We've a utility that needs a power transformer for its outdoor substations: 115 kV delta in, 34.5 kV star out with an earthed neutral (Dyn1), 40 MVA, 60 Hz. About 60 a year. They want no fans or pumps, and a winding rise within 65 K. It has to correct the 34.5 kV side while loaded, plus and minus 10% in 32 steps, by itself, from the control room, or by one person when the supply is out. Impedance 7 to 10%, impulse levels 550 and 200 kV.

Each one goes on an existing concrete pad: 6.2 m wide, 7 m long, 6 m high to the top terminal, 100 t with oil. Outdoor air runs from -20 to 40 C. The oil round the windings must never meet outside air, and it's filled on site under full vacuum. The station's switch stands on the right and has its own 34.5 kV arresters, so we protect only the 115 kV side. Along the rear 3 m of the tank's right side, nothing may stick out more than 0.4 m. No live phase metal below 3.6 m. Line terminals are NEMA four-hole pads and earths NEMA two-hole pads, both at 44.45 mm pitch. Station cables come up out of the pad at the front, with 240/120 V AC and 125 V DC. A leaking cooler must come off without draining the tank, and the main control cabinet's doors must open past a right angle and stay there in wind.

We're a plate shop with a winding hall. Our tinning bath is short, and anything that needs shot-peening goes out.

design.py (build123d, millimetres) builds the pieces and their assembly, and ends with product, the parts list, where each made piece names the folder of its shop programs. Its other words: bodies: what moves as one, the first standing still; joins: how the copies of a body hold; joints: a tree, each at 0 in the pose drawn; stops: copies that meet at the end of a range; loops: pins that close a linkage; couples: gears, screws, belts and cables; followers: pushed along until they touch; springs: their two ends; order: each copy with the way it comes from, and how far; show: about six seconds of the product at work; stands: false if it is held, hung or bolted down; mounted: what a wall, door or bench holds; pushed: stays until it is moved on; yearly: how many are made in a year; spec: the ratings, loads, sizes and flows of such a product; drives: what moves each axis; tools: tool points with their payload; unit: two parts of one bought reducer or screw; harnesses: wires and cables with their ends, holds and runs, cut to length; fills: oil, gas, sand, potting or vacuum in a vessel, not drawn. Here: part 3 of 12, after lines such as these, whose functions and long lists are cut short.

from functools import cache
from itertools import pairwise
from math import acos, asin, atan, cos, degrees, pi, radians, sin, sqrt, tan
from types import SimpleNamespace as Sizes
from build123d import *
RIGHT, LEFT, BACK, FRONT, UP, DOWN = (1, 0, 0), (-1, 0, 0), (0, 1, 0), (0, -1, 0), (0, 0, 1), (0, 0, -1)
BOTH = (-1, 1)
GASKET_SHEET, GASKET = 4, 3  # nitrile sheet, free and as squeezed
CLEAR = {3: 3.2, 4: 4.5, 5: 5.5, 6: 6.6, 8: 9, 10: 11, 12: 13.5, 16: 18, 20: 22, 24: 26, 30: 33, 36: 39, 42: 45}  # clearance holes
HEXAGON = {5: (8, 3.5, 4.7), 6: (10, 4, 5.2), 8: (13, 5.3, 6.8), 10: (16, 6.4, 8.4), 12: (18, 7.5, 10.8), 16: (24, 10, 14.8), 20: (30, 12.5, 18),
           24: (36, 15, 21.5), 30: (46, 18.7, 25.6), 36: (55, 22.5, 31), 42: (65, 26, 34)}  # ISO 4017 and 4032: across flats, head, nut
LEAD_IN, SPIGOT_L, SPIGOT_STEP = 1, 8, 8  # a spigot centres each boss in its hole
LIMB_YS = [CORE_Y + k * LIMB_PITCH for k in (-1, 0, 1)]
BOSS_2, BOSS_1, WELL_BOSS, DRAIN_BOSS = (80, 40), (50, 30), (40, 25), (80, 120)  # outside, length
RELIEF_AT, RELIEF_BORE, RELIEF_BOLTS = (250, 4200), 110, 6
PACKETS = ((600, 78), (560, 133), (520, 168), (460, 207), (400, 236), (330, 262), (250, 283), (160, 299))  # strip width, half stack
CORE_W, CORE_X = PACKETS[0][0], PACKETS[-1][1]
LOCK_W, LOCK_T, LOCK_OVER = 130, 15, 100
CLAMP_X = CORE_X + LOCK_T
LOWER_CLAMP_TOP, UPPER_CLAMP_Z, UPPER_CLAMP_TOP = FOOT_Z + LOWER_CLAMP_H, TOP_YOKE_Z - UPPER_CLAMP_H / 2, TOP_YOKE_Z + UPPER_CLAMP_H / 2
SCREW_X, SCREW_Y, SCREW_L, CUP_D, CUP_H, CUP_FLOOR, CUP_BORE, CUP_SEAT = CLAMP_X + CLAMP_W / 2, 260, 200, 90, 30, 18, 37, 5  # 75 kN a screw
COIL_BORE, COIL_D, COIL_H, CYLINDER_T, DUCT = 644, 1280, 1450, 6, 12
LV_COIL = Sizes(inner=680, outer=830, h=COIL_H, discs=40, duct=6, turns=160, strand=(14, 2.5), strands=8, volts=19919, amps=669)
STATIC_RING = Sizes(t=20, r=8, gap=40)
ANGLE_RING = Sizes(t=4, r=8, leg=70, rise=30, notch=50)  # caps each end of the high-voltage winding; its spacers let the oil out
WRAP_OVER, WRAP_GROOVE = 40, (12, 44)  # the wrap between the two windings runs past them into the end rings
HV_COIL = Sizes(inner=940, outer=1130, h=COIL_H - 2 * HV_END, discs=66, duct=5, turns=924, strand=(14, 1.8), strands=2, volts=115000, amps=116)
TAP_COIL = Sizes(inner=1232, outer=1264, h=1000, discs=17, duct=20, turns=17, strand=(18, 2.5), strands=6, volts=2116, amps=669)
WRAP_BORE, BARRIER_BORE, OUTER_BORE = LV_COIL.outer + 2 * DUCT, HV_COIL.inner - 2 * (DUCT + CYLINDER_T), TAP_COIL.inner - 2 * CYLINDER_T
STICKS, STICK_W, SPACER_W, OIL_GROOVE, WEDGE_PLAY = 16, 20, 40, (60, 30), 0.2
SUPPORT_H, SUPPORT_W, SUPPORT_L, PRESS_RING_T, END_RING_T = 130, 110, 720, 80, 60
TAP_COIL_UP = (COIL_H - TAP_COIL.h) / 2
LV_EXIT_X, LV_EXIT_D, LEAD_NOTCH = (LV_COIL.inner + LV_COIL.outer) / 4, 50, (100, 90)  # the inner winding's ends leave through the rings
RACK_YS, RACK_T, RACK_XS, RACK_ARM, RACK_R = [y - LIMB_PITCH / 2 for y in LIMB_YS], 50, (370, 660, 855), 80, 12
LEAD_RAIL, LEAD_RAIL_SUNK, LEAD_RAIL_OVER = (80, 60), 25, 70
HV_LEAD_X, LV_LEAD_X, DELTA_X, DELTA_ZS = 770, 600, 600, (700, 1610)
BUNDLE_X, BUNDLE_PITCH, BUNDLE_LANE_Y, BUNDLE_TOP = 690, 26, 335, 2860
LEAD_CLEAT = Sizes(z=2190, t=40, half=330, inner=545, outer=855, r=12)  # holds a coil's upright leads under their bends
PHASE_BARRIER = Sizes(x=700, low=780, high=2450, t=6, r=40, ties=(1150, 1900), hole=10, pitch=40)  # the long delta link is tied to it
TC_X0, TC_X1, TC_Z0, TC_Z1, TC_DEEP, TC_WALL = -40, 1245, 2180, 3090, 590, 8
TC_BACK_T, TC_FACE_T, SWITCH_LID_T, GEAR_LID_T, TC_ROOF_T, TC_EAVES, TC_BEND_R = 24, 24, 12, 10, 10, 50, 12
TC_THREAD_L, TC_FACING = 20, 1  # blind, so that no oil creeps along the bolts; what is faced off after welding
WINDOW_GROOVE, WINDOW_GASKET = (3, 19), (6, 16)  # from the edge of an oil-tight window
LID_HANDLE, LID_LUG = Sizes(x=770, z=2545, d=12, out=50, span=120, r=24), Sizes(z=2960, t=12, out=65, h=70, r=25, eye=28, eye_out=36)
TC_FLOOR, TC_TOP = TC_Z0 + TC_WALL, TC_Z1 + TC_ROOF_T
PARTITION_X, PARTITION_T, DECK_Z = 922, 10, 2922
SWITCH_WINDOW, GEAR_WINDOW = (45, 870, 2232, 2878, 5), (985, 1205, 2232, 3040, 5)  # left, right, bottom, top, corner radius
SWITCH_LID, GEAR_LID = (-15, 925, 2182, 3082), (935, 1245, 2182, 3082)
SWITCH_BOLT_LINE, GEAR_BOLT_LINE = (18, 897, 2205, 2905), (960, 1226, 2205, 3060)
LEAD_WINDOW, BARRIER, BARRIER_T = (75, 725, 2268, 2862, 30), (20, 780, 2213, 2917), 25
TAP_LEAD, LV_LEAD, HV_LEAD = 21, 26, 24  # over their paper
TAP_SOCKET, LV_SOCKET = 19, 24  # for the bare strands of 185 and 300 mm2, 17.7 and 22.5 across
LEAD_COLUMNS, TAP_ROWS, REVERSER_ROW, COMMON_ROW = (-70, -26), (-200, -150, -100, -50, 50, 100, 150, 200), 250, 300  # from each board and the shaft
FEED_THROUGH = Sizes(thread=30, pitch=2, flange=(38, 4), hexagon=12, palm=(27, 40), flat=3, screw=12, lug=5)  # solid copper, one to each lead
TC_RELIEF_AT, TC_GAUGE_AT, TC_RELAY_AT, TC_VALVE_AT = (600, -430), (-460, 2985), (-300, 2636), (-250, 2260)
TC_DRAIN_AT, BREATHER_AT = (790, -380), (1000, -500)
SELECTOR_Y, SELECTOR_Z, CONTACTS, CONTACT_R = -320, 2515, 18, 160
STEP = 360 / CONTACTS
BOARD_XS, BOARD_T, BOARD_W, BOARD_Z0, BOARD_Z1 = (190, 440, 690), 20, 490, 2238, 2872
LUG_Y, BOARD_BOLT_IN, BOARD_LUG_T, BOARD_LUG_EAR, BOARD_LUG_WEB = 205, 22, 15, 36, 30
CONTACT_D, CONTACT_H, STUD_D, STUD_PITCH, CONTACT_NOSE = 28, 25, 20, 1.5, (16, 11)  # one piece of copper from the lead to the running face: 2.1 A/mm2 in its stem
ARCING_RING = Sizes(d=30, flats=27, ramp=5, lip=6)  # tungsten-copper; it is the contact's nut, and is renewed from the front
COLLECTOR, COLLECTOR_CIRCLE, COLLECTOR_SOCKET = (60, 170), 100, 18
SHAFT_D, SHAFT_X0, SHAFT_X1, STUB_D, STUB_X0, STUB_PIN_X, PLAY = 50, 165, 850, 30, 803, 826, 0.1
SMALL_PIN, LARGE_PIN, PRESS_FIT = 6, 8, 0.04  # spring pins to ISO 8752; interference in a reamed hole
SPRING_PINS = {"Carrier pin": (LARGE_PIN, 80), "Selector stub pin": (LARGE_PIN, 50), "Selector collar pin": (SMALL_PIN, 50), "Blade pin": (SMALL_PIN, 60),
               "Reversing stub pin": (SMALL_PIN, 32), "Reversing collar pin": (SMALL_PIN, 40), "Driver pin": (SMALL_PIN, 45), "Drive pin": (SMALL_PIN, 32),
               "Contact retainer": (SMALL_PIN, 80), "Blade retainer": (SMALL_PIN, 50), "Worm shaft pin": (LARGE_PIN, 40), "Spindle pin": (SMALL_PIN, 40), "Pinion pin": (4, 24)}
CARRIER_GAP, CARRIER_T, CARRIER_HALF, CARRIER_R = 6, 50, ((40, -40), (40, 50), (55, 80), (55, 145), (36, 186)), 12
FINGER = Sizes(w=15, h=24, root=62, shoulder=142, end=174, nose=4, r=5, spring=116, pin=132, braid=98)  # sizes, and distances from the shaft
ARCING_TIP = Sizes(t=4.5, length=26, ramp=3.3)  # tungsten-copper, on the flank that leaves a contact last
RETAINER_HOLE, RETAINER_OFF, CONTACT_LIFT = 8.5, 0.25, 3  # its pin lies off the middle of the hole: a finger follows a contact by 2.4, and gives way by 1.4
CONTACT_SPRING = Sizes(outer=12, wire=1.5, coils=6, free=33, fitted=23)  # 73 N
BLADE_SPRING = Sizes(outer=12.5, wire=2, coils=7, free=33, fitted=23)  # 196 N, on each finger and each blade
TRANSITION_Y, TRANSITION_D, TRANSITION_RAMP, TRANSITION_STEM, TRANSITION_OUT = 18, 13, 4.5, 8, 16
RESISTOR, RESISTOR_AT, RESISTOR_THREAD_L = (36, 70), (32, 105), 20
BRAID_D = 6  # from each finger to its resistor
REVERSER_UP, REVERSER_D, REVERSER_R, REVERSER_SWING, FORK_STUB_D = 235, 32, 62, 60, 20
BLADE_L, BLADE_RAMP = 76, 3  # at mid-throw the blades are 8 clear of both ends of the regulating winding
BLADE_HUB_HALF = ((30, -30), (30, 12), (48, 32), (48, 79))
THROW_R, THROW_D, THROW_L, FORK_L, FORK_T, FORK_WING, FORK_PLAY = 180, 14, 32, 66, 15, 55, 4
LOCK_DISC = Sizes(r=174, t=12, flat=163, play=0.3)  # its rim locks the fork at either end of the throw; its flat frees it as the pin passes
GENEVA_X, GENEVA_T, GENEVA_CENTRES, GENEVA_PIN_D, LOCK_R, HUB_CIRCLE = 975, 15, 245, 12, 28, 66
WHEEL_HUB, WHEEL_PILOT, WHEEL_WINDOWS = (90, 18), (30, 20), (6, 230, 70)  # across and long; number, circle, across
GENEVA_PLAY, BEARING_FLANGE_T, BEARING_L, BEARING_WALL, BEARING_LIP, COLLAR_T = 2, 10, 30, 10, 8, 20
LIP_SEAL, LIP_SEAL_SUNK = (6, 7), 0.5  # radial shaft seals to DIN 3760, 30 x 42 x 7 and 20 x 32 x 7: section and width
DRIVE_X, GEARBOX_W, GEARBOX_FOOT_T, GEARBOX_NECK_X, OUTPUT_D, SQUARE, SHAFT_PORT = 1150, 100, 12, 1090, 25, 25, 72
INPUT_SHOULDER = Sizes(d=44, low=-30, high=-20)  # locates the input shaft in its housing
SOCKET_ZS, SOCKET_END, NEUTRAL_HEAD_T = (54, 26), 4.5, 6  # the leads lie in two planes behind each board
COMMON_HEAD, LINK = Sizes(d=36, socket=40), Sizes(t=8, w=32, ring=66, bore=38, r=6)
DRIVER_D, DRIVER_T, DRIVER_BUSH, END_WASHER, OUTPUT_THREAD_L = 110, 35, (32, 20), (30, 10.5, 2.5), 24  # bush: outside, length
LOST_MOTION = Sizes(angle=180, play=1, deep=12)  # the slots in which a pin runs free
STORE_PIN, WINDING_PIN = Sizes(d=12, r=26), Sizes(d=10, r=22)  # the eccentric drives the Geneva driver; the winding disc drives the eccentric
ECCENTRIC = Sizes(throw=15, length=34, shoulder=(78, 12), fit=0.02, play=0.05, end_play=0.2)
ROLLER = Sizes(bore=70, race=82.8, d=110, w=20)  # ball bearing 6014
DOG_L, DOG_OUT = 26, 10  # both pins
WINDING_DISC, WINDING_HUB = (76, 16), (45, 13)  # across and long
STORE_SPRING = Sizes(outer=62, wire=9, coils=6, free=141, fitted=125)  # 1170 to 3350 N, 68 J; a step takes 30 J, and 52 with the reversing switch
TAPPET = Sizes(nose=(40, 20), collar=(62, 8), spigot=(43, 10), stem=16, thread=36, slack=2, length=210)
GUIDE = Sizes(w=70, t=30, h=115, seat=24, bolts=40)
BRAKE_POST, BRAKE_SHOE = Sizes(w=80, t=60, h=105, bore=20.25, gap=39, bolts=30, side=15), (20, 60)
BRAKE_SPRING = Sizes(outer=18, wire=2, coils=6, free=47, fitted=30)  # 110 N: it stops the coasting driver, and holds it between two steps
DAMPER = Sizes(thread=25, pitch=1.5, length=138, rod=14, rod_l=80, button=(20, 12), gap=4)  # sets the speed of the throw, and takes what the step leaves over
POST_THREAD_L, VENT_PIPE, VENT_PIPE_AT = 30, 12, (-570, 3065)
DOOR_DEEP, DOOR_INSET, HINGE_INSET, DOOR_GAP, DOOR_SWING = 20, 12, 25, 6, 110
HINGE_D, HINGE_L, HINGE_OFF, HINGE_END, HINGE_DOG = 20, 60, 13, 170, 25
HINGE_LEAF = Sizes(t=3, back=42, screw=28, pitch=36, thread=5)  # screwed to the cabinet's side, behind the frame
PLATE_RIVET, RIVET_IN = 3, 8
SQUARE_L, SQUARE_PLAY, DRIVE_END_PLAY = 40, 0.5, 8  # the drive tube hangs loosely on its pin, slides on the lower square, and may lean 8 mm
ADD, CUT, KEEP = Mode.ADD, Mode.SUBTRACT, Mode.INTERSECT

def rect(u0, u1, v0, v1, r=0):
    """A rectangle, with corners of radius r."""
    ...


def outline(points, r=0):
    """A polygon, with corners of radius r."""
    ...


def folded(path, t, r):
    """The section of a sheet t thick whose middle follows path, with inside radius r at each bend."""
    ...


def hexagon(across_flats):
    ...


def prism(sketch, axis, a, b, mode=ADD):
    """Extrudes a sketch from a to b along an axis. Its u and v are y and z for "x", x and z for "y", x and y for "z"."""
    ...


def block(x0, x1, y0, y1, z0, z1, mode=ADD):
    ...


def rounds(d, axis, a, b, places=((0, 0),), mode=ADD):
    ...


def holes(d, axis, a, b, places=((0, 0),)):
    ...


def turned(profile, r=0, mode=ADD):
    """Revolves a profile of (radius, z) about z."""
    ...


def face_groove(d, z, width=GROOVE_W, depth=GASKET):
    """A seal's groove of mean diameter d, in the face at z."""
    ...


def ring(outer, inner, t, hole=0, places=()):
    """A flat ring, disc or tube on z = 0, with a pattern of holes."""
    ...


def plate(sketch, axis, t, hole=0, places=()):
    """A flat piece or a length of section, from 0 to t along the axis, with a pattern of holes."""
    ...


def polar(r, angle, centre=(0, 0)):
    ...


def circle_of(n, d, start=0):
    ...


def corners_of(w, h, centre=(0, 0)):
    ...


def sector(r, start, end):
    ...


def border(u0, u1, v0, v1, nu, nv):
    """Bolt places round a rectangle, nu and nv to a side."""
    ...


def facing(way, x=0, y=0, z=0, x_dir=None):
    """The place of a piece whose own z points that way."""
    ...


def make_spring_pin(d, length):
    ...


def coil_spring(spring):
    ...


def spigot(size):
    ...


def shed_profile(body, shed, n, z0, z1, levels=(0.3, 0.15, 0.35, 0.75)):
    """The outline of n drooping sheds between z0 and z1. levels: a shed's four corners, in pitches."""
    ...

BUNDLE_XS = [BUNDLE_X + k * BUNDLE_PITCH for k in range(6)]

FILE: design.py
@cache
def make_end_ring():
    """Its radial grooves lead the oil into the ducts, from inside and outside, and the high-voltage leads out."""
    with BuildPart() as p:
        add(ring(COIL_D, COIL_BORE, END_RING_T, LV_EXIT_D, [(LV_EXIT_X, 0)]))
        with BuildSketch(Plane.XY.offset(END_RING_T)):
            with PolarLocations((COIL_D + COIL_BORE) / 4, STICKS):
                Rectangle((COIL_D - COIL_BORE) / 2 + OIL_GROOVE[0], OIL_GROOVE[0])
        extrude(amount=-OIL_GROOVE[1], mode=CUT)
        face_groove(WRAP_BORE + CYLINDER_T, END_RING_T, *WRAP_GROOVE)
    return p.part


def columns(inner, outer, width):
    """The section of the sticks or spacers that stand between two diameters, all on the same radial lines."""
    with BuildSketch() as s:
        Circle(outer / 2)
        Circle(inner / 2, mode=CUT)
        with PolarLocations((inner + outer) / 4, STICKS, 180 / STICKS):
            Rectangle(outer - inner, width, mode=KEEP)
    return s.sketch


def coil_cylinder(bore, inner, outer, over=0, short=0):
    """A wound pressboard cylinder, and the sticks on it that keep the oil ducts open from diameter inner to outer.
    At each end the cylinder stands so far over the coil, and the sticks stop so far short."""
    with BuildPart() as p:
        with Locations((0, 0, -over)):
            add(ring(bore + 2 * CYLINDER_T, bore, COIL_H + 2 * over))
        prism(columns(inner, outer, STICK_W), "z", short, COIL_H - short)  # glued on as it is wound, and one piece with it
    return p.part


@cache
def make_core_cylinder():
    """A wedge behind each stick bears on the limb, so that a short circuit cannot buckle the inner winding."""
    with BuildPart() as p:
        add(coil_cylinder(COIL_BORE, COIL_BORE + CYLINDER_T, LV_COIL.inner))
        with BuildSketch():
            add(columns(CORE_W / 2, COIL_BORE + CYLINDER_T, STICK_W))
            for width, half in (*PACKETS, (LOCK_W, CLAMP_X)):
                Rectangle(2 * (half + WEDGE_PLAY), width + 2 * WEDGE_PLAY, mode=CUT)
        extrude(amount=COIL_H)  # driven tight once the coil is on, and one piece with it
    return p.part


@cache
def make_lv_wrap():
    return coil_cylinder(WRAP_BORE, LV_COIL.outer + 1, BARRIER_BORE - 1, over=WRAP_OVER)


@cache
def make_barrier_cylinder():
    return coil_cylinder(BARRIER_BORE, BARRIER_BORE + CYLINDER_T, HV_COIL.inner, short=ANGLE_RING.leg)


@cache
def make_angle_ring():
    """Its leg laps over the barrier cylinder and its flange over the static ring: the way round them to the inner winding is over 175 long. It is fitted damp, and dries to size."""
    a, rim = ANGLE_RING, HV_COIL.outer / 2
    leg = BARRIER_BORE / 2 + CYLINDER_T + WEDGE_PLAY + a.t / 2
    with BuildPart() as p:
        revolve(Plane.XZ.location * folded([(leg, a.leg), (leg, a.t / 2), (rim, a.t / 2)], a.t, a.r), Axis.Z)
        prism(columns(HV_COIL.inner + 2 * STATIC_RING.r, HV_COIL.outer - 2 * STATIC_RING.r, SPACER_W), "z", a.t, a.rise)
        block(-rim, a.notch - rim, -STATIC_RING.gap / 2, STATIC_RING.gap / 2, 0, a.t, CUT)  # passes the lead
    return p.part


@cache
def make_hv_wrap():
    return coil_cylinder(HV_COIL.outer + 2 * DUCT, HV_COIL.outer + 1, OUTER_BORE - 1)


@cache
def make_outer_cylinder():
    """The regulating winding is wound between its two collars."""
    with BuildPart() as p:
        rounds(TAP_COIL.inner, "z", 0, COIL_H)
        for z in (0, COIL_H - TAP_COIL_UP):
            rounds(TAP_COIL.outer, "z", z, z + TAP_COIL_UP)
        holes(OUTER_BORE, "z", 0, COIL_H)
    return p.part


def disc_pitch(coil):
    return (coil.h + coil.duct) / coil.discs


def winding(coil):
    return ring(coil.outer, coil.inner, coil.h)


@cache
def make_lv_winding():
    return winding(LV_COIL)


@cache
def make_hv_winding():
    return winding(HV_COIL)


@cache
def make_static_ring():
    """Evens out the field at an end of the high-voltage winding. Its gap keeps it from being a shorted turn, and passes the lead."""
    s = STATIC_RING
    with BuildPart() as p:
        add(ring(HV_COIL.outer, HV_COIL.inner, s.t))
        fillet(p.edges().filter_by(GeomType.CIRCLE), s.r)
        block(-HV_COIL.outer, 0, -s.gap / 2, s.gap / 2, 0, s.t, CUT)
    return p.part


@cache
def make_phase_barrier():
    b = PHASE_BARRIER
    return plate(rect(-b.x, b.x, b.low, b.high, b.r), "y", b.t, b.hole, [(side * b.pitch / 2 - DELTA_X, z) for z in b.ties for side in BOTH])


@cache
def make_regulating_winding():
    return winding(TAP_COIL)


def lead_rack(rail_x, top, leads):
    """An upright on two arms, bolted between the clamps. leads: the places of the leads of each diameter."""
    (tip, inner, outer), low, high, w = RACK_XS, LOWER_CLAMP_TOP, UPPER_CLAMP_Z, LEAD_RAIL[0] / 2
    head = [(outer, top), (inner, top), (inner, high)] if top > high else [(outer, high)]
    with BuildPart() as p:
        prism(outline([(tip, low), (outer, low), *head, (tip, high), (tip, high - RACK_ARM), (inner, high - RACK_ARM), (inner, low + RACK_ARM), (tip, low + RACK_ARM)], RACK_R),
              "y", -RACK_T / 2, RACK_T / 2)
        prism(rect(rail_x - w, rail_x + w, high - LEAD_RAIL_SUNK, high + RACK_ARM, RACK_R), "y", -RACK_T, RACK_T, CUT)
        for d, places in leads.items():
            holes(d + 1, "y", -RACK_T, RACK_T, places)
        holes(CLEAR[16], "z", low, high, [(SCREW_X, 0)])
    return p.part


@cache
def make_hv_lead_rack():
    return lead_rack(HV_LEAD_X, UPPER_CLAMP_Z, {HV_LEAD: [(HV_LEAD_X, z) for z in DELTA_ZS]})


@cache
def make_tap_lead_rack():
    return lead_rack(LV_LEAD_X, BUNDLE_TOP, {TAP_LEAD: [(x, SELECTOR_Z + row) for x in BUNDLE_XS for row in (*TAP_ROWS, REVERSER_ROW)],
                                             LV_LEAD: [(x, SELECTOR_Z + COMMON_ROW) for x in BUNDLE_XS[1::2]]})


def lead_aside(side, j):
    """How far along the tank from its coil's middle the j-th lead of a column rises. The last of the second column is the common lead."""
    return (2 * j + side - 8) * BUNDLE_PITCH if j <= len(TAP_ROWS) else 11 * BUNDLE_PITCH


@cache
def make_lead_cleat():
    """Sits on the outer cylinder's upper collar. All three are drilled alike, and each phase takes two of the six columns."""
    c = LEAD_CLEAT
    with BuildPart() as p:
        prism(rect(c.inner, c.outer, -c.half, c.half, c.r), "z", 0, c.t)
        holes(TAP_COIL.outer, "z", 0, c.t)
        holes(TAP_LEAD + 1, "z", 0, c.t, [(x, lead_aside(k % 2, j)) for k, x in enumerate(BUNDLE_XS) for j in range(len(TAP_ROWS) + 1)])
        holes(LV_LEAD + 1, "z", 0, c.t, [(x, lead_aside(1, len(TAP_ROWS) + 1)) for x in BUNDLE_XS[1::2]])
    return p.part


def lead_rail(lead):
    """Lies in the racks, and holds the three line leads on their way to the bushings."""
    w, h = LEAD_RAIL
    with BuildPart() as p:
        prism(rect(-w / 2, w / 2, 0, h, RACK_R), "y", RACK_YS[0] - LEAD_RAIL_OVER, LIMB_YS[-1] + LEAD_RAIL_OVER)
        holes(lead + 1, "z", 0, h, [(0, y) for y in LIMB_YS])
    return p.part


def make_hv_lead_rail():
    return lead_rail(HV_LEAD)


def make_lv_lead_rail():
    return lead_rail(LV_LEAD)


# ---------------------------------------------------------------- tap changer compartment
SWITCH_BOLTS = border(*SWITCH_BOLT_LINE, 12, 12) + [(x, z) for x in SWITCH_BOLT_LINE[:2] for z in (2975, 3045)]
GEAR_BOLTS = border(*GEAR_BOLT_LINE, 3, 10)
BARRIER_BOLTS = border(BARRIER[0] + 25, BARRIER[1] - 25, BARRIER[2] + 25, BARRIER[3] - 25, 6, 5)
TC_FACE_Y = -TC_DEEP - TC_FACE_T
SWITCH_LID_Y, GEAR_LID_Y = TC_FACE_Y - SWITCH_LID_T, TC_FACE_Y - GASKET - GEAR_LID_T

REVERSER_Z, DRIVER_Z = SELECTOR_Z + REVERSER_UP, SELECTOR_Z - GENEVA_CENTRES
GEARBOX, GEARBOX_HOLES = Pos(DRIVE_X, SELECTOR_Y, DRIVER_Z), corners_of(56, 140, (-8, 0))
LEAD_HOLES = [(u, v) for u in LEAD_COLUMNS for v in (*TAP_ROWS, REVERSER_ROW)] + [(LEAD_COLUMNS[1], v) for v in (0, COMMON_ROW)]
FEED_THROUGHS = [(x + u, SELECTOR_Z + v) for x in BOARD_XS for u, v in LEAD_HOLES]
FORK_X, CRANK_X = GENEVA_X - FORK_T - 3, GENEVA_X + GENEVA_T + 1
BUSH_X, ECCENTRIC_X = CRANK_X + DRIVER_T - DRIVER_BUSH[1], CRANK_X + DRIVER_T + ECCENTRIC.end_play
OUTPUT_X, WINDING_X = BUSH_X - ECCENTRIC.end_play, ECCENTRIC_X + ECCENTRIC.length + ECCENTRIC.end_play
ROLLER_X, WINDING_PIN_Z = ECCENTRIC_X + ECCENTRIC.shoulder[1], WINDING_DISC[1] + WINDING_HUB[1] / 2
TAPPET_X, TAPPET_Y = ROLLER_X + ROLLER.w / 2, SELECTOR_Y + ECCENTRIC.throw - ROLLER.d / 2
SPRING_Y = TAPPET_Y - TAPPET.nose[1] - TAPPET.collar[1]
GUIDE_Y, SHOE_Y = SPRING_Y - STORE_SPRING.fitted, SELECTOR_Y + DRIVER_D / 2
SHOE_X, DAMPER_PLACE = CRANK_X + DRIVER_T / 2, facing(BACK, TAPPET_X, TAPPET_Y + ROLLER.d, DRIVER_Z)
GUIDE.at, BRAKE_POST.at = (TAPPET_X, GUIDE_Y - GUIDE.t / 2), (SHOE_X - BRAKE_POST.side + BRAKE_POST.w / 2, SHOE_Y + BRAKE_POST.gap + BRAKE_POST.t / 2)
GUIDE.holes, BRAKE_POST.holes = [(side * GUIDE.bolts / 2, 0) for side in BOTH], [(0, side * BRAKE_POST.bolts / 2) for side in BOTH]
DAMPER_NUT = facing(BACK, TAPPET_X, BRAKE_POST.at[1] + BRAKE_POST.t / 2, DRIVER_Z)  # the same thin M25 nut as on the cable glands locks the damper
POST_BOLTS = [(post.at[0] + u, post.at[1] + v) for post in (GUIDE, BRAKE_POST) for u, v in post.holes]


def round_window(window, band):
    """A band round a window, between two distances from its edge."""
    u0, u1, v0, v1, r = window
    with BuildSketch() as s:
        for out, mode in zip(band[::-1], (ADD, CUT)):
            add(rect(u0 - out, u1 + out, v0 - out, v1 + out, r + out), mode=mode)
    return s.sketch


def make_changer_back():
    with BuildPart() as p:
        prism(rect(TC_X0, TC_X1, TC_Z0, TC_Z1), "y", 0, TC_BACK_T)
        prism(rect(*LEAD_WINDOW), "y", 0, TC_BACK_T, CUT)
        prism(round_window(LEAD_WINDOW, WINDOW_GROOVE), "y", TC_BACK_T - GASKET, TC_BACK_T, CUT)
        holes(12, "y", TC_BACK_T - TC_THREAD_L, TC_BACK_T, BARRIER_BOLTS)
    return p.part


def make_changer_case():
    x0, x1, z0 = TC_X0 + TC_WALL / 2, TC_X1 - TC_WALL / 2, TC_Z0 + TC_WALL / 2
    with BuildPart() as p:
        prism(folded([(x0, TC_Z1), (x0, z0), (x1, z0), (x1, TC_Z1)], TC_WALL, TC_BEND_R), "y", -TC_DEEP, -TC_BACK_T)
        holes(spigot(BOSS_2), "x", TC_X0, TC_X0 + TC_WALL, [TC_GAUGE_AT])
        holes(spigot(BOSS_1), "x", TC_X0, TC_X0 + TC_WALL, [TC_RELAY_AT, TC_VALVE_AT])
        holes(spigot(BOSS_1), "z", TC_Z0, TC_FLOOR, [TC_DRAIN_AT, BREATHER_AT])
        holes(SHAFT_PORT, "z", TC_Z0, TC_FLOOR, [(DRIVE_X, SELECTOR_Y)])
        holes(8, "z", TC_Z0, TC_FLOOR, [(DRIVE_X + u, SELECTOR_Y + v) for u, v in GEARBOX_HOLES])
        holes(CLEAR[12], "z", TC_Z0, TC_FLOOR, POST_BOLTS)
    return p.part


def make_changer_partition():
    with BuildPart() as p:
        prism(rect(-TC_DEEP, -TC_BACK_T, TC_FLOOR, TC_Z1), "x", 0, PARTITION_T)
        holes(STUB_D + 2 * BEARING_WALL, "x", 0, PARTITION_T, [(SELECTOR_Y, SELECTOR_Z)])
        holes(FORK_STUB_D + 2 * BEARING_WALL, "x", 0, PARTITION_T, [(SELECTOR_Y, REVERSER_Z)])
        holes(VENT_PIPE, "x", 0, PARTITION_T, [VENT_PIPE_AT])  # the breather's pipe, above the oil
    return p.part


def make_changer_deck():
    return plate(rect(TC_X0 + TC_WALL, PARTITION_X, -TC_DEEP, -TC_BACK_T), "z", TC_WALL, RELIEF_BORE, [TC_RELIEF_AT])


def make_changer_roof():
    return plate(rect(TC_X0 - TC_EAVES, TC_X1 + 10, TC_FACE_Y - TC_EAVES, 0, 10), "z", TC_ROOF_T, RELIEF_BORE, [TC_RELIEF_AT])


def make_changer_face():
    with BuildPart() as p:
        prism(rect(TC_X0, TC_X1, TC_Z0, TC_Z1), "y", 0, TC_FACE_T)
        for window in (SWITCH_WINDOW, GEAR_WINDOW):
            prism(rect(*window), "y", 0, TC_FACE_T, CUT)
        prism(round_window(SWITCH_WINDOW, WINDOW_GROOVE), "y", 0, GASKET, CUT)
        holes(12, "y", 0, TC_THREAD_L, SWITCH_BOLTS + GEAR_BOLTS)
    return p.part


def bolted_plate(edge, t, bolts, window=None):
    with BuildPart() as p:
        prism(rect(*edge, 10), "y", 0, t)
        if window:
            prism(rect(*window), "y", 0, t, CUT)
        holes(CLEAR[12], "y", 0, t, bolts)
    return p.part


def make_switch_lid():
    return bolted_plate(SWITCH_LID, SWITCH_LID_T, SWITCH_BOLTS)


def make_switch_lid_gasket():
    return plate(round_window(SWITCH_WINDOW, WINDOW_GASKET), "y", GASKET_SHEET)


def make_gear_lid():
    with BuildPart() as p:
        add(bolted_plate(GEAR_LID, GEAR_LID_T, GEAR_BOLTS))
        holes(3, "y", 0, GEAR_LID_T, LID_PLATE_HOLES)
    return p.part


def make_gear_lid_gasket():
    return bolted_plate(GEAR_LID, GASKET_SHEET, GEAR_BOLTS, GEAR_WINDOW)


def make_barrier_gasket():
    return plate(round_window(LEAD_WINDOW, WINDOW_GASKET), "y", GASKET_SHEET)


def make_barrier_board():
    """Keeps the two oils apart."""
    with BuildPart() as p:
        add(bolted_plate(BARRIER, BARRIER_T, BARRIER_BOLTS))
        holes(FEED_THROUGH.thread, "y", 0, BARRIER_T, FEED_THROUGHS)
    return p.part


FEED_THROUGH.screws = (-BARRIER_T - FEED_THROUGH.palm[1] / 2, FEED_THROUGH.flange[1] + FEED_THROUGH.hexagon + FEED_THROUGH.palm[1] / 2)
FEED_THROUGH.places = [facing(BACK, x + u, BARRIER_T, SELECTOR_Z + v, LEFT if u == LEAD_COLUMNS[0] else RIGHT) for x in BOARD_XS for u, v in LEAD_HOLES]  # screw heads outward


@cache
def make_feed_through():
    """The tank's pressure bears on the seal under its flange, at z = 0. A lead's lug is screwed to the palm at each end."""
    f, (d, length), (across, head, _) = FEED_THROUGH, FEED_THROUGH.palm, HEXAGON[FEED_THROUGH.screw]
    with BuildPart() as p:
        rounds(f.thread, "z", -BARRIER_T, 0)
        rounds(f.flange[0], "z", 0, f.flange[1])
        prism(hexagon(f.thread), "z", 0, f.flange[1] + f.hexagon)
        for z in f.screws:
            rounds(d, "z", z - length / 2, z + length / 2)
            block(-f.flat, d, -d, d, z - length / 2, z + length / 2, CUT)
            rounds(f.screw, "x", -f.flat, f.lug, [(0, z)])
            prism(Pos(0, z) * hexagon(across), "x", f.lug - f.flat, f.lug - f.flat + head)
    return p.part


def make_lid_handle():
    out, half = LID_HANDLE.out, LID_HANDLE.span / 2
    with BuildPart() as p:
        with BuildLine(Plane.YZ):
            FilletPolyline((0, -half), (-out, -half), (-out, half), (0, half), radius=LID_HANDLE.r)
        with BuildSketch(Plane.XZ):
            with Locations((0, -half)):
                Circle(LID_HANDLE.d / 2)
        sweep()
    return p.part


def make_lid_lug():
    lug = LID_LUG
    with BuildPart() as p:
        block(-lug.t / 2, lug.t / 2, -lug.out, 0, -lug.h / 2, lug.h / 2)
        fillet(p.edges().filter_by(Axis.X).group_by(Axis.Y)[0], lug.r)
        holes(lug.eye, "x", -lug.t, lug.t, [(-lug.eye_out, 0)])
    return p.part


# ---------------------------------------------------------------- selector and reversing switch
# Their pieces lie along their own z, which is the product's x; their own y points up
def on_selector(x, u=0, v=0):
    return facing(RIGHT, x, SELECTOR_Y + u, SELECTOR_Z + v)


def on_reverser(x):
    """On the reversing shaft, which stands at one end of its throw."""
    return on_selector(x, 0, REVERSER_UP) * Rot(0, 0, -REVERSER_SWING / 2)


def on_driver(x, u=0):
    return on_selector(x, u, -GENEVA_CENTRES)


def on_tappet(y):
    return facing(FRONT, TAPPET_X, y, DRIVER_Z)


def cross_pin(place, name):
    """A spring pin whose middle is at this place, along its x."""
    d, length = SPRING_PINS[name]
    return place * facing(RIGHT, -length / 2) * make_spring_pin(d, length)


TAP_CONTACTS = circle_of(CONTACTS, 2 * CONTACT_R, 90)
REVERSER_CONTACTS = [polar(REVERSER_R, 90 + k * REVERSER_SWING, (0, REVERSER_UP)) for k in (-1, 0, 1)]
BOARD_HOLES = [(side * LUG_Y, z - SELECTOR_Z) for z in (BOARD_Z0 + BOARD_BOLT_IN, BOARD_Z1 - BOARD_BOLT_IN) for side in BOTH]
COLLECTOR_HOLES = circle_of(2, COLLECTOR_CIRCLE)
NEUTRALS, COMMON = (TAP_CONTACTS[0], TAP_CONTACTS[-1]), REVERSER_CONTACTS[1]
# Contacts, from the lowest lead up: the place, and the angle at which the lead leaves for the barrier board
LONG_CONTACTS = list(zip((*TAP_CONTACTS[8:0:-1], REVERSER_CONTACTS[2]), (-10, 0, -10, -25, 25, 10, 0, 10, 0)))
SHORT_CONTACTS = list(zip((*TAP_CONTACTS[9:-1], REVERSER_CONTACTS[0]), (-25, -15, 0, -10, 25, 25, 20, 20, 0)))
STAR_EXIT = (COLLECTOR_HOLES[0], -29)
CONTACT_XS = [x + BOARD_T + CONTACT_H for x in BOARD_XS]
CARRIER_XS = [x + CARRIER_GAP for x in CONTACT_XS]
BOARDS, CONTACT_FACES, CARRIERS = ([on_selector(x) for x in xs] for xs in (BOARD_XS, CONTACT_XS, CARRIER_XS))
TRANSITIONS = [(side * TRANSITION_Y, CONTACT_R - 1) for side in BOTH]
RESISTORS = [(side * RESISTOR_AT[0], RESISTOR_AT[1]) for side in BOTH]
PAIR = [side * (FINGER.w / 2 + PLAY) for side in BOTH]  # the middles of two fingers or blades that lie side by side
BLADE_CHORD = REVERSER_R * cos(radians(REVERSER_SWING / 2))
FINGER_SPRINGS, BRAIDS, BLADES = [(u, FINGER.spring) for u in PAIR], [(u, FINGER.braid) for u in PAIR], [(0, BLADE_CHORD + v) for v in PAIR]
FINGERS = [face * Pos(0, 0, FINGER.h / 2) * Rot(0, turn, 0) * Pos(PLAY, 0, 0) for face in CONTACT_FACES for turn in (180, 0)]
BLADE_FACES, BLADE_HUBS = ([on_reverser(x) for x in xs] for xs in (CONTACT_XS, CARRIER_XS))
POCKET_FLOOR, SPRING_SEAT, RETAINER_Z = (z - CARRIER_GAP for z in (FINGER.h + CONTACT_LIFT, FINGER.h + BLADE_SPRING.fitted, FINGER.h / 2 - RETAINER_OFF))
BLADE_HUB_TOP, BLADE_RETAINER_L = BLADE_HUB_HALF[-1][1], SPRING_PINS["Blade retainer"][1]
CRANK_R, GENEVA_R = GENEVA_CENTRES * sin(radians(STEP / 2)), GENEVA_CENTRES * cos(radians(STEP / 2))
HUB_HOLES = circle_of(4, HUB_CIRCLE, 45)
THROW_AT = polar(THROW_R, 90 + STEP / 2)
BEARING_X = PARTITION_X - BEARING_FLANGE_T + BEARING_L
COLLAR_X = BEARING_X - BEARING_L - PLAY - COLLAR_T


@cache
def make_board_lug():
    """Two ears on one foot. All six are faced in the welded case, in one set-up with the bearings' seats, so that the boards stand within 0.2."""
    foot, half = TC_FLOOR - BOARD_Z0 - BOARD_BOLT_IN, BOARD_LUG_EAR / 2
    with BuildPart() as p:
        block(-LUG_Y - half, LUG_Y + half, foot, half, 0, BOARD_LUG_T)
        block(half - LUG_Y, LUG_Y - half, foot + BOARD_LUG_WEB, half, 0, BOARD_LUG_T, CUT)
        fillet(p.edges().filter_by(Axis.Z).filter_by_position(Axis.Y, foot + 1, half), half / 2)
        holes(12, "z", 0, BOARD_LUG_T, [(side * LUG_Y, 0) for side in BOTH])
    return p.part


@cache
def make_phase_board():
    with BuildPart() as p:
        prism(rect(-BOARD_W / 2, BOARD_W / 2, BOARD_Z0 - SELECTOR_Z, BOARD_Z1 - SELECTOR_Z, 15), "z", 0, BOARD_T)
        holes(SHAFT_D + 3 * PLAY, "z", 0, BOARD_T)
        holes(REVERSER_D + 3 * PLAY, "z", 0, BOARD_T, [(0, REVERSER_UP)])
        holes(STUD_D + 3 * PLAY, "z", 0, BOARD_T, TAP_CONTACTS + REVERSER_CONTACTS)
        holes(CONTACT_D + 3 * PLAY, "z", 0, BOARD_T, COLLECTOR_HOLES[:1])
        holes(CLEAR[12], "z", 0, BOARD_T, BOARD_HOLES + COLLECTOR_HOLES[1:])
    return p.part


def lead_socket(d, z, bore, start=0):
    """A head behind the board, with a cross hole so far back, into which a lead is brazed."""
    rounds(d, "z", -z - bore / 2 - SOCKET_END, start)
    holes(bore, "x", -d, d, [(0, -z)])


def contact_stem(start=0):
    """Passes through the board, whose back is z = 0, and ends in the running face."""
    (nose, length), face = CONTACT_NOSE, BOARD_T + CONTACT_H
    turned([(0, start), (STUD_D / 2, start), (STUD_D / 2, face - length - LEAD_IN), (STUD_D / 2 - LEAD_IN, face - length), (nose / 2, face - length), (nose / 2, face), (0, face)])


def fixed_contact(socket_z):
    with BuildPart() as p:
        lead_socket(CONTACT_D, socket_z, TAP_SOCKET)
        contact_stem()
    return p.part


@cache
def make_long_fixed_contact():
    return fixed_contact(SOCKET_ZS[0])


@cache
def make_short_fixed_contact():
    return fixed_contact(SOCKET_ZS[1])


@cache
def make_common_contact():
    with BuildPart() as p:
        lead_socket(COMMON_HEAD.d, COMMON_HEAD.socket, LV_SOCKET, -LINK.t)
        contact_stem(-LINK.t)
    return p.part


@cache
def make_neutral_contact():
    with BuildPart() as p:
        rounds(CONTACT_D, "z", -LINK.t - NEUTRAL_HEAD_T, -LINK.t)
        contact_stem(-LINK.t)
    return p.part


@cache
def make_collector_stud():
    with BuildPart() as p:
        lead_socket(CONTACT_D - PLAY, SOCKET_ZS[1], TAP_SOCKET, BOARD_T + COLLECTOR_SOCKET)
        chamfer(p.edges().sort_by(Axis.Z)[-1], LEAD_IN)
    return p.part


def arcing_sleeve(length):
    a = ARCING_RING
    with BuildPart() as p:
        rounds(a.d, "z", 0, length)
        chamfer(p.edges().sort_by(Axis.Z)[-1], a.ramp)
        block(-a.d, a.d, -a.flats / 2, a.flats / 2, 0, length, KEEP)
        holes(CONTACT_NOSE[0] + PLAY, "z", 0, length)
    return p.part


@cache
def make_arcing_ring():
    """Flush round the running face. Whatever leaves the contact leaves its ramp last."""
    with BuildPart() as p:
        add(arcing_sleeve(CONTACT_H))
        holes(STUD_D, "z", 0, CONTACT_H - ARCING_RING.lip)
    return p.part


def on_board(x, at, angle=0):
    return on_selector(x, *at) * Rot(0, 0, angle)


@cache
def make_neutral_link():
    """Joins the two neutral contacts to the reversing switch's middle one, round its shaft."""
    with BuildPart() as p:
        with BuildSketch() as s:
            for end in (COMMON, NEUTRALS[1]):
                SlotCenterPoint((Vector(*end) + Vector(*NEUTRALS[0])) / 2, end, LINK.w)
            with Locations((0, REVERSER_UP)):
                Circle(LINK.ring / 2)
            fillet(s.vertices().sort_by_distance((0, REVERSER_UP))[:4], LINK.r)
        extrude(amount=LINK.t)
        holes(LINK.bore, "z", 0, LINK.t, [(0, REVERSER_UP)])
        holes(STUD_D + 2 * PLAY, "z", 0, LINK.t, [*NEUTRALS, COMMON])
    return p.part


@cache
def make_collector_ring():
    with BuildPart() as p:
        add(ring(COLLECTOR[1], COLLECTOR[0], CONTACT_H))
        chamfer(p.edges().filter_by(GeomType.CIRCLE), LEAD_IN)
        holes(CONTACT_D, "z", 0, COLLECTOR_SOCKET, COLLECTOR_HOLES[:1])
        holes(12, "z", 0, CONTACT_H, COLLECTOR_HOLES[1:])
    return p.part


def insulating_shaft(d, socket, pin, pin_xs):
    length = SHAFT_X1 - SHAFT_X0
    with BuildPart() as p:
        rounds(d, "z", 0, length)
        chamfer(p.edges().filter_by(GeomType.CIRCLE), 1.5)
        holes(socket, "z", STUB_X0 - SHAFT_X0 - 2, length)
        holes(pin, "x", -d, d, [(0, x - SHAFT_X0) for x in (*pin_xs, STUB_PIN_X)])
    return p.part


def make_selector_shaft():
    return insulating_shaft(SHAFT_D, STUB_D, LARGE_PIN, [x + CARRIER_T / 2 for x in CARRIER_XS])


def make_reversing_shaft():
    return insulating_shaft(REVERSER_D, FORK_STUB_D, SMALL_PIN, [x + CARRIER_T / 2 for x in CARRIER_XS])


def insulating_arm(half, shaft, pin, springs):
    """A block pinned on an insulating shaft, with the seats of its contacts' springs."""
    with BuildPart() as p:
        prism(outline([*half, *[(-u, v) for u, v in half[::-1]]], CARRIER_R), "z", 0, CARRIER_T)
        holes(shaft + PLAY, "z", 0, CARRIER_T)
        holes(pin, "x", -shaft, shaft, [(0, CARRIER_T / 2)])
        holes(TRANSITION_D, "z", 0, SPRING_SEAT, springs)
    return p.part


@cache
def make_contact_carrier():
    """Guides the two fingers and the two transition contacts, each on its spring."""
    f = FINGER
    wide, narrow = f.w + 3 * PLAY, f.nose + ARCING_TIP.t + 3 * PLAY
    with BuildPart() as p:
        add(insulating_arm(CARRIER_HALF, SHAFT_D, LARGE_PIN, FINGER_SPRINGS + TRANSITIONS))
        for half, end in ((wide, f.shoulder + 2 * PLAY), (narrow, f.end + f.r)):
            prism(rect(-half, half, f.root - 2 * PLAY, end, f.r), "z", 0, POCKET_FLOOR, CUT)
        holes(SMALL_PIN, "x", -2 * SHAFT_D, 2 * SHAFT_D, [(f.pin, RETAINER_Z)])
        holes(CLEAR[TRANSITION_STEM], "z", 0, CARRIER_T, TRANSITIONS + BRAIDS)
        holes(8, "z", CARRIER_T - RESISTOR_THREAD_L, CARRIER_T, RESISTORS)
    return p.part


@cache
def make_moving_contact():
    """A finger that bridges from the collector ring to a fixed contact. Turned over, it is its own mate. z = 0 is its middle."""
    f = FINGER
    with BuildPart() as p:
        prism(outline([(0, f.root), (f.w, f.root), (f.w, f.shoulder), (f.nose, f.shoulder), (f.nose, f.end), (0, f.end)]), "z", -f.h / 2, f.h / 2)
        fillet([edge for edge in p.edges().filter_by(Axis.Z) if edge.center().X > PLAY and edge.center().Y < f.end - PLAY], f.r)
        holes(RETAINER_HOLE, "x", 0, f.w, [(f.pin, 0)])
        holes(BRAID_D, "z", -f.h, f.h, [(f.w / 2, f.braid)])
    return p.part


@cache
def make_arcing_tip():
    f, tip = FINGER, ARCING_TIP
    with BuildPart() as p:
        block(f.nose, f.nose + tip.t, f.end - tip.length, f.end, -f.h / 2, f.h / 2)
        chamfer(p.edges().filter_by(Axis.Y).group_by(Axis.X)[-1], tip.ramp)
    return p.part


@cache
def make_contact_spring():
    return coil_spring(CONTACT_SPRING)


@cache
def make_blade_spring():
    return coil_spring(BLADE_SPRING)


@cache
def make_transition_contact():
    """A plunger: its nut holds it against its spring between two fixed contacts."""
    with BuildPart() as p:
        rounds(TRANSITION_D - 2 * PLAY, "z", 0, FINGER.h)
        rounds(TRANSITION_STEM, "z", FINGER.h - CARRIER_GAP - CARRIER_T - TRANSITION_OUT, 0)
        for end, size in ((-1, TRANSITION_RAMP), (0, LEAD_IN)):
            chamfer(p.edges().sort_by(Axis.Z)[end], size)
    return p.part


@cache
def make_transition_resistor():
    d, length = RESISTOR
    with BuildPart() as p:
        turned([(0, -15), (4, -15), (4, 0), (d / 2 - 4, 0), *shed_profile(d - 8, d, 7, 4, length - 4), (d / 2 - 4, length), (0, length)])
    return p.part


@cache
def make_reversing_blade():
    """Joins the middle contact to one of its two neighbours."""
    with BuildPart() as p:
        prism(rect(-BLADE_L / 2, BLADE_L / 2, -FINGER.w / 2, FINGER.w / 2, FINGER.r), "z", 0, FINGER.h)
        chamfer(p.faces().sort_by(Axis.Z)[0].edges(), BLADE_RAMP)
        holes(RETAINER_HOLE, "y", -FINGER.w, FINGER.w, [(0, FINGER.h / 2)])
    return p.part


@cache
def make_blade_hub():
    """Guides the two blades, each on its spring."""
    long, wide = BLADE_L / 2 + 2 * PLAY, FINGER.w + 3 * PLAY
    with BuildPart() as p:
        add(insulating_arm(BLADE_HUB_HALF, REVERSER_D, SMALL_PIN, BLADES))
        prism(rect(-long, long, BLADE_CHORD - wide, BLADE_CHORD + wide, FINGER.r), "z", 0, POCKET_FLOOR, CUT)
        holes(SMALL_PIN, "y", 0, BLADE_HUB_TOP, [(0, RETAINER_Z)])
    return p.part


def shaft_bearing(d):
    """A bush wetted by the oil, with the seat of its lip seal on the dry side. The contact springs press its flange onto the oil side of the partition."""
    bore = (d + PRESS_FIT) / 2  # pressing it in takes 0.025 off the diameter, and leaves the stub 0.065 of play
    seat, flange, shoulder = bore + BEARING_WALL, d / 2 + BEARING_WALL + BEARING_LIP, BEARING_FLANGE_T - BEARING_L
    with BuildPart() as p:
        turned([(bore, -BEARING_L), (flange, -BEARING_L), (flange, shoulder), (seat, shoulder), (seat, -2 * LEAD_IN), (seat - LEAD_IN, 0), (bore, 0)])
        holes(d + 2 * LIP_SEAL[0], "z", -LIP_SEAL[1] - LIP_SEAL_SUNK, 0)
    return p.part


def make_selector_bearing():
    return shaft_bearing(STUB_D)


def make_reversing_bearing():
    return shaft_bearing(FORK_STUB_D)


def thrust_collar(d):
    with BuildPart() as p:
        add(ring(d + 2 * BEARING_WALL, d, COLLAR_T))
        holes(SMALL_PIN, "x", -2 * d, 2 * d, [(0, COLLAR_T / 2)])
    return p.part


def make_selector_collar():
    return thrust_collar(STUB_D)


def make_reversing_collar():
    return thrust_collar(FORK_STUB_D)


def stub_shaft(d, pin, face):
    """Runs through a bearing, from the insulating shaft to a shoulder in the gear chamber."""
    with BuildPart() as p:
        rounds(d - PLAY / 2, "z", 0, face)
        chamfer(p.edges().sort_by(Axis.Z)[0], LEAD_IN)
        rounds(d + 4 * LIP_SEAL[0], "z", BEARING_X + PLAY - STUB_X0, face)
        holes(pin, "x", -d, d, [(0, STUB_PIN_X - STUB_X0)])
        holes(SMALL_PIN, "x", -d, d, [(0, COLLAR_X + COLLAR_T / 2 - STUB_X0)])
    return p.part


def make_selector_stub():
    face, (hub, thick), (pilot, length) = GENEVA_X - LOCK_DISC.t - STUB_X0, WHEEL_HUB, WHEEL_PILOT
    with BuildPart() as p:
        add(stub_shaft(STUB_D, LARGE_PIN, face))
        rounds(hub, "z", face - thick, face)
        rounds(pilot - PLAY, "z", face, face + length)
        chamfer(p.edges().sort_by(Axis.Z)[-1], LEAD_IN)
        holes(10, "z", face - thick, face, HUB_HOLES)
    return p.part


def make_reversing_stub():
    face = FORK_X - STUB_X0
    with BuildPart() as p:
        add(stub_shaft(FORK_STUB_D, SMALL_PIN, face))
        rounds(FORK_STUB_D - PLAY / 2, "z", face, face + FORK_T)
    return p.part


def make_reversing_fork():
    """A hollow on each side of its slot lies on the lock disc's rim."""
    gap = (THROW_D + FORK_PLAY) / 2
    with BuildPart() as p:
        with BuildSketch():
            add(sector(2 * FORK_L, 270 - FORK_WING, 270 + FORK_WING))
            Circle(FORK_L, mode=KEEP)
            Circle(FORK_STUB_D / 2 + FORK_T)
            with PolarLocations(REVERSER_UP, 2, 270 - REVERSER_SWING / 2, 2 * REVERSER_SWING):
                Circle(LOCK_DISC.r + LOCK_DISC.play, mode=CUT)
            add(rect(-gap, gap, -2 * FORK_L, THROW_R + THROW_D - REVERSER_UP, 5), mode=CUT)
        extrude(amount=FORK_T)
        holes(FORK_STUB_D, "z", 0, FORK_T)
    return p.part


def wheel_holes(t):
    n, circle, window = WHEEL_WINDOWS
    holes(window, "z", 0, t, circle_of(n, circle))
    holes(WHEEL_PILOT[0], "z", 0, t)
    holes(CLEAR[10], "z", 0, t, HUB_HOLES)


def make_lock_disc():
    r = LOCK_DISC.r
    with BuildPart() as p:
        with BuildSketch():
            Circle(r)
            add(rect(-r, r, LOCK_DISC.flat, 2 * r), rotation=STEP / 2, mode=CUT)
        extrude(amount=LOCK_DISC.t)
        wheel_holes(LOCK_DISC.t)
    return p.part


def make_geneva_wheel():
    with BuildPart() as p:
        with BuildSketch():
            Circle(GENEVA_R)
            with PolarLocations(GENEVA_CENTRES, CONTACTS, 270 + STEP / 2):
                SlotCenterToCenter(2 * CRANK_R + 2, GENEVA_PIN_D + GENEVA_PLAY, mode=CUT)
            with PolarLocations(GENEVA_CENTRES, CONTACTS, 270):
                Circle(LOCK_R + GENEVA_PLAY, mode=CUT)
        extrude(amount=GENEVA_T)
        wheel_holes(GENEVA_T)
        holes(THROW_D, "z", 0, GENEVA_T, [THROW_AT])
    return p.part


def driving_pin(d, length):
    """Hardened, ground and pressed in."""
    with BuildPart() as p:
        rounds(d + PRESS_FIT, "z", 0, length)
        chamfer(p.edges().filter_by(GeomType.CIRCLE), LEAD_IN)
    return p.part


def make_throw_pin():
    return driving_pin(THROW_D, THROW_L)


def make_geneva_pin():
    return driving_pin(GENEVA_PIN_D, 2 * GENEVA_T)


def make_store_pin():
    return driving_pin(STORE_PIN.d, DOG_L)


def make_winding_pin():
    return driving_pin(WINDING_PIN.d, DOG_L)


def lost_motion_slot(pin):
    with BuildSketch() as s:
        with BuildLine(mode=Mode.PRIVATE) as middle:
            CenterArc((0, 0), pin.r, -LOST_MOTION.angle / 2, LOST_MOTION.angle)
        SlotArc(middle.wire(), pin.d + LOST_MOTION.play)
    return s.sketch


def make_geneva_driver():
    """Crank and brake drum, and the locking segment that holds the wheel between steps. It runs loose on the gearbox's shaft."""
    with BuildPart() as p:
        rounds(2 * LOCK_R, "z", -GENEVA_T - 1, 0)
        holes(2 * GENEVA_R + 3, "z", -GENEVA_T - 1, 0, [(0, -GENEVA_CENTRES)])
        rounds(DRIVER_D, "z", 0, DRIVER_T)
        holes(DRIVER_BUSH[0], "z", -GENEVA_T - 1, DRIVER_T)
        holes(GENEVA_PIN_D, "z", 0, DRIVER_T, [(0, -CRANK_R)])
        prism(lost_motion_slot(STORE_PIN), "z", DRIVER_T - LOST_MOTION.deep, DRIVER_T, CUT)
    return p.part


@cache
def make_driver_bush():
    return ring(DRIVER_BUSH[0] + PRESS_FIT, OUTPUT_D + ECCENTRIC.play, DRIVER_BUSH[1])


def make_eccentric():
    e = ECCENTRIC
    with BuildPart() as p:
        rounds(ROLLER.bore + e.fit, "z", 0, e.length)
        chamfer(p.edges().sort_by(Axis.Z)[-1], LEAD_IN)
        rounds(e.shoulder[0], "z", 0, e.shoulder[1])
        holes(OUTPUT_D + e.play, "z", 0, e.length, [(-e.throw, 0)])
        holes(STORE_PIN.d, "z", 0, e.length, [(STORE_PIN.r - e.throw, 0)])
        prism(Pos(-e.throw, 0) * lost_motion_slot(WINDING_PIN), "z", e.length - LOST_MOTION.deep, e.length, CUT)
    return p.part


def make_roller_inner_ring():
    return ring(ROLLER.race, ROLLER.bore, ROLLER.w)


def make_roller_outer_ring():
    return ring(ROLLER.d, ROLLER.race + PLAY, ROLLER.w)


def make_winding_disc():
    (d, t), (hub, length) = WINDING_DISC, WINDING_HUB
    with BuildPart() as p:
        rounds(d, "z", 0, t)
        rounds(hub, "z", t, t + length)
        holes(OUTPUT_D, "z", 0, t + length)
        holes(WINDING_PIN.d, "z", 0, t + length, [(WINDING_PIN.r, 0)])
        holes(SMALL_PIN, "x", -hub, hub, [(0, WINDING_PIN_Z)])
    return p.part


def make_tappet():
    """Rides on the eccentric's bearing. Its nut holds the spring until the guide is bolted down."""
    z = 0
    with BuildPart() as p:
        for d, length in (TAPPET.nose, TAPPET.collar, TAPPET.spigot):
            rounds(d, "z", z, z + length)
            z += length
        rounds(TAPPET.stem, "z", z, TAPPET.length)
        chamfer(p.edges().sort_by(Axis.Z)[-1], 1.5 * LEAD_IN)
    return p.part


def make_tappet_bush():
    """Its flange centres the spring."""
    with BuildPart() as p:
        rounds(GUIDE.seat + PRESS_FIT, "z", 0, GUIDE.t)
        chamfer(p.edges().sort_by(Axis.Z)[-1], LEAD_IN)
        rounds(TAPPET.spigot[0], "z", -TAPPET.spigot[1], 0)
        holes(TAPPET.stem + PLAY, "z", -TAPPET.spigot[1], GUIDE.t)
    return p.part


def bolted_post(post, *bores):
    """Stands on the gear chamber's floor, and is bored from the front at the height of the driver's shaft. bores: x, diameter and depth."""
    with BuildPart() as p:
        block(-post.w / 2, post.w / 2, -post.t / 2, post.t / 2, 0, post.h)
        for x, d, depth in bores:
            holes(d, "y", -post.t / 2, depth - post.t / 2, [(x - post.at[0], DRIVER_Z - TC_FLOOR)])
        holes(12, "z", 0, POST_THREAD_L, post.holes)
    return p.part


def make_tappet_guide():
    return bolted_post(GUIDE, (TAPPET_X, GUIDE.seat, GUIDE.t))


def make_brake_post():
    return bolted_post(BRAKE_POST, (SHOE_X, BRAKE_POST.bore, BRAKE_SHOE[1] + BRAKE_SPRING.fitted - BRAKE_POST.gap), (TAPPET_X, DAMPER.thread, BRAKE_POST.t))


def make_damper():
    with BuildPart() as p:
        rounds(DAMPER.thread, "z", 0, DAMPER.length)
        holes(DAMPER.rod + PLAY, "z", 0, DAMPER.rod_l)
    return p.part


def make_damper_rod():
    """Follows the eccentric's bearing out as the spring is wound, and is driven in by the throw."""
    with BuildPart() as p:
        rounds(DAMPER.button[0], "z", 0, DAMPER.button[1])
        rounds(DAMPER.rod, "z", 0, DAMPER.rod_l)
    return p.part


def make_brake_shoe():
    return ring(BRAKE_SHOE[0], 0, BRAKE_SHOE[1])

def make_store_spring():
    return coil_spring(STORE_SPRING)


def make_brake_spring():
    return coil_spring(BRAKE_SPRING)


def drive_square(w=SQUARE, play=SQUARE_PLAY):
    half = (w - play) / 2
    return rect(-half, half, -half, half, w / 8)


def make_bevel_gearbox():
    half, foot = GEARBOX_W / 2, TC_FLOOR - DRIVER_Z
    with BuildPart() as p:
        prism(rect(-half, 35, -half, half, 10), "z", foot, half)
        prism(rect(-half, 35, -85, 85, 10), "z", foot, foot + GEARBOX_FOOT_T)
        rounds(64, "x", GEARBOX_NECK_X - DRIVE_X, 0)
        holes(OUTPUT_D + PLAY, "x", GEARBOX_NECK_X - DRIVE_X, -18)
        holes(36 + PLAY, "z", foot, -10)
        holes(INPUT_SHOULDER.d + PLAY, "z", INPUT_SHOULDER.low - PLAY, INPUT_SHOULDER.high + PLAY)
        holes(CLEAR[8], "z", foot, foot + GEARBOX_FOOT_T, GEARBOX_HOLES)
    return p.part


def make_gearbox_output():
    with BuildPart() as p:
        rounds(OUTPUT_D, "x", OUTPUT_X - DRIVE_X, -18.5)
        holes(10, "x", OUTPUT_X - DRIVE_X, OUTPUT_X + OUTPUT_THREAD_L - DRIVE_X)
        holes(SMALL_PIN, "y", -OUTPUT_D, OUTPUT_D, [(WINDING_X + WINDING_PIN_Z - DRIVE_X, 0)])
    return p.part


def make_gearbox_input():
    foot = TC_FLOOR - DRIVER_Z
    with BuildPart() as p:
        rounds(36, "z", foot, -10.5)
        rounds(INPUT_SHOULDER.d, "z", INPUT_SHOULDER.low, INPUT_SHOULDER.high)
        prism(drive_square(), "z", foot - SQUARE_L, foot)
        holes(SMALL_PIN, "y", -SQUARE, SQUARE, [(0, foot - 25)])
    return p.part


# ---------------------------------------------------------------- cabinets
LEAF_X = HINGE_OFF - HINGE_INSET - HINGE_LEAF.t
LEAF_HOLES = [(HINGE_OFF + HINGE_LEAF.screw, (side * HINGE_LEAF.pitch - HINGE_L) / 2) for side in BOTH]


def plate_holes(size, at=(0, 0)):
    return corners_of(size[0] - 2 * RIVET_IN, size[1] - 2 * RIVET_IN, at)
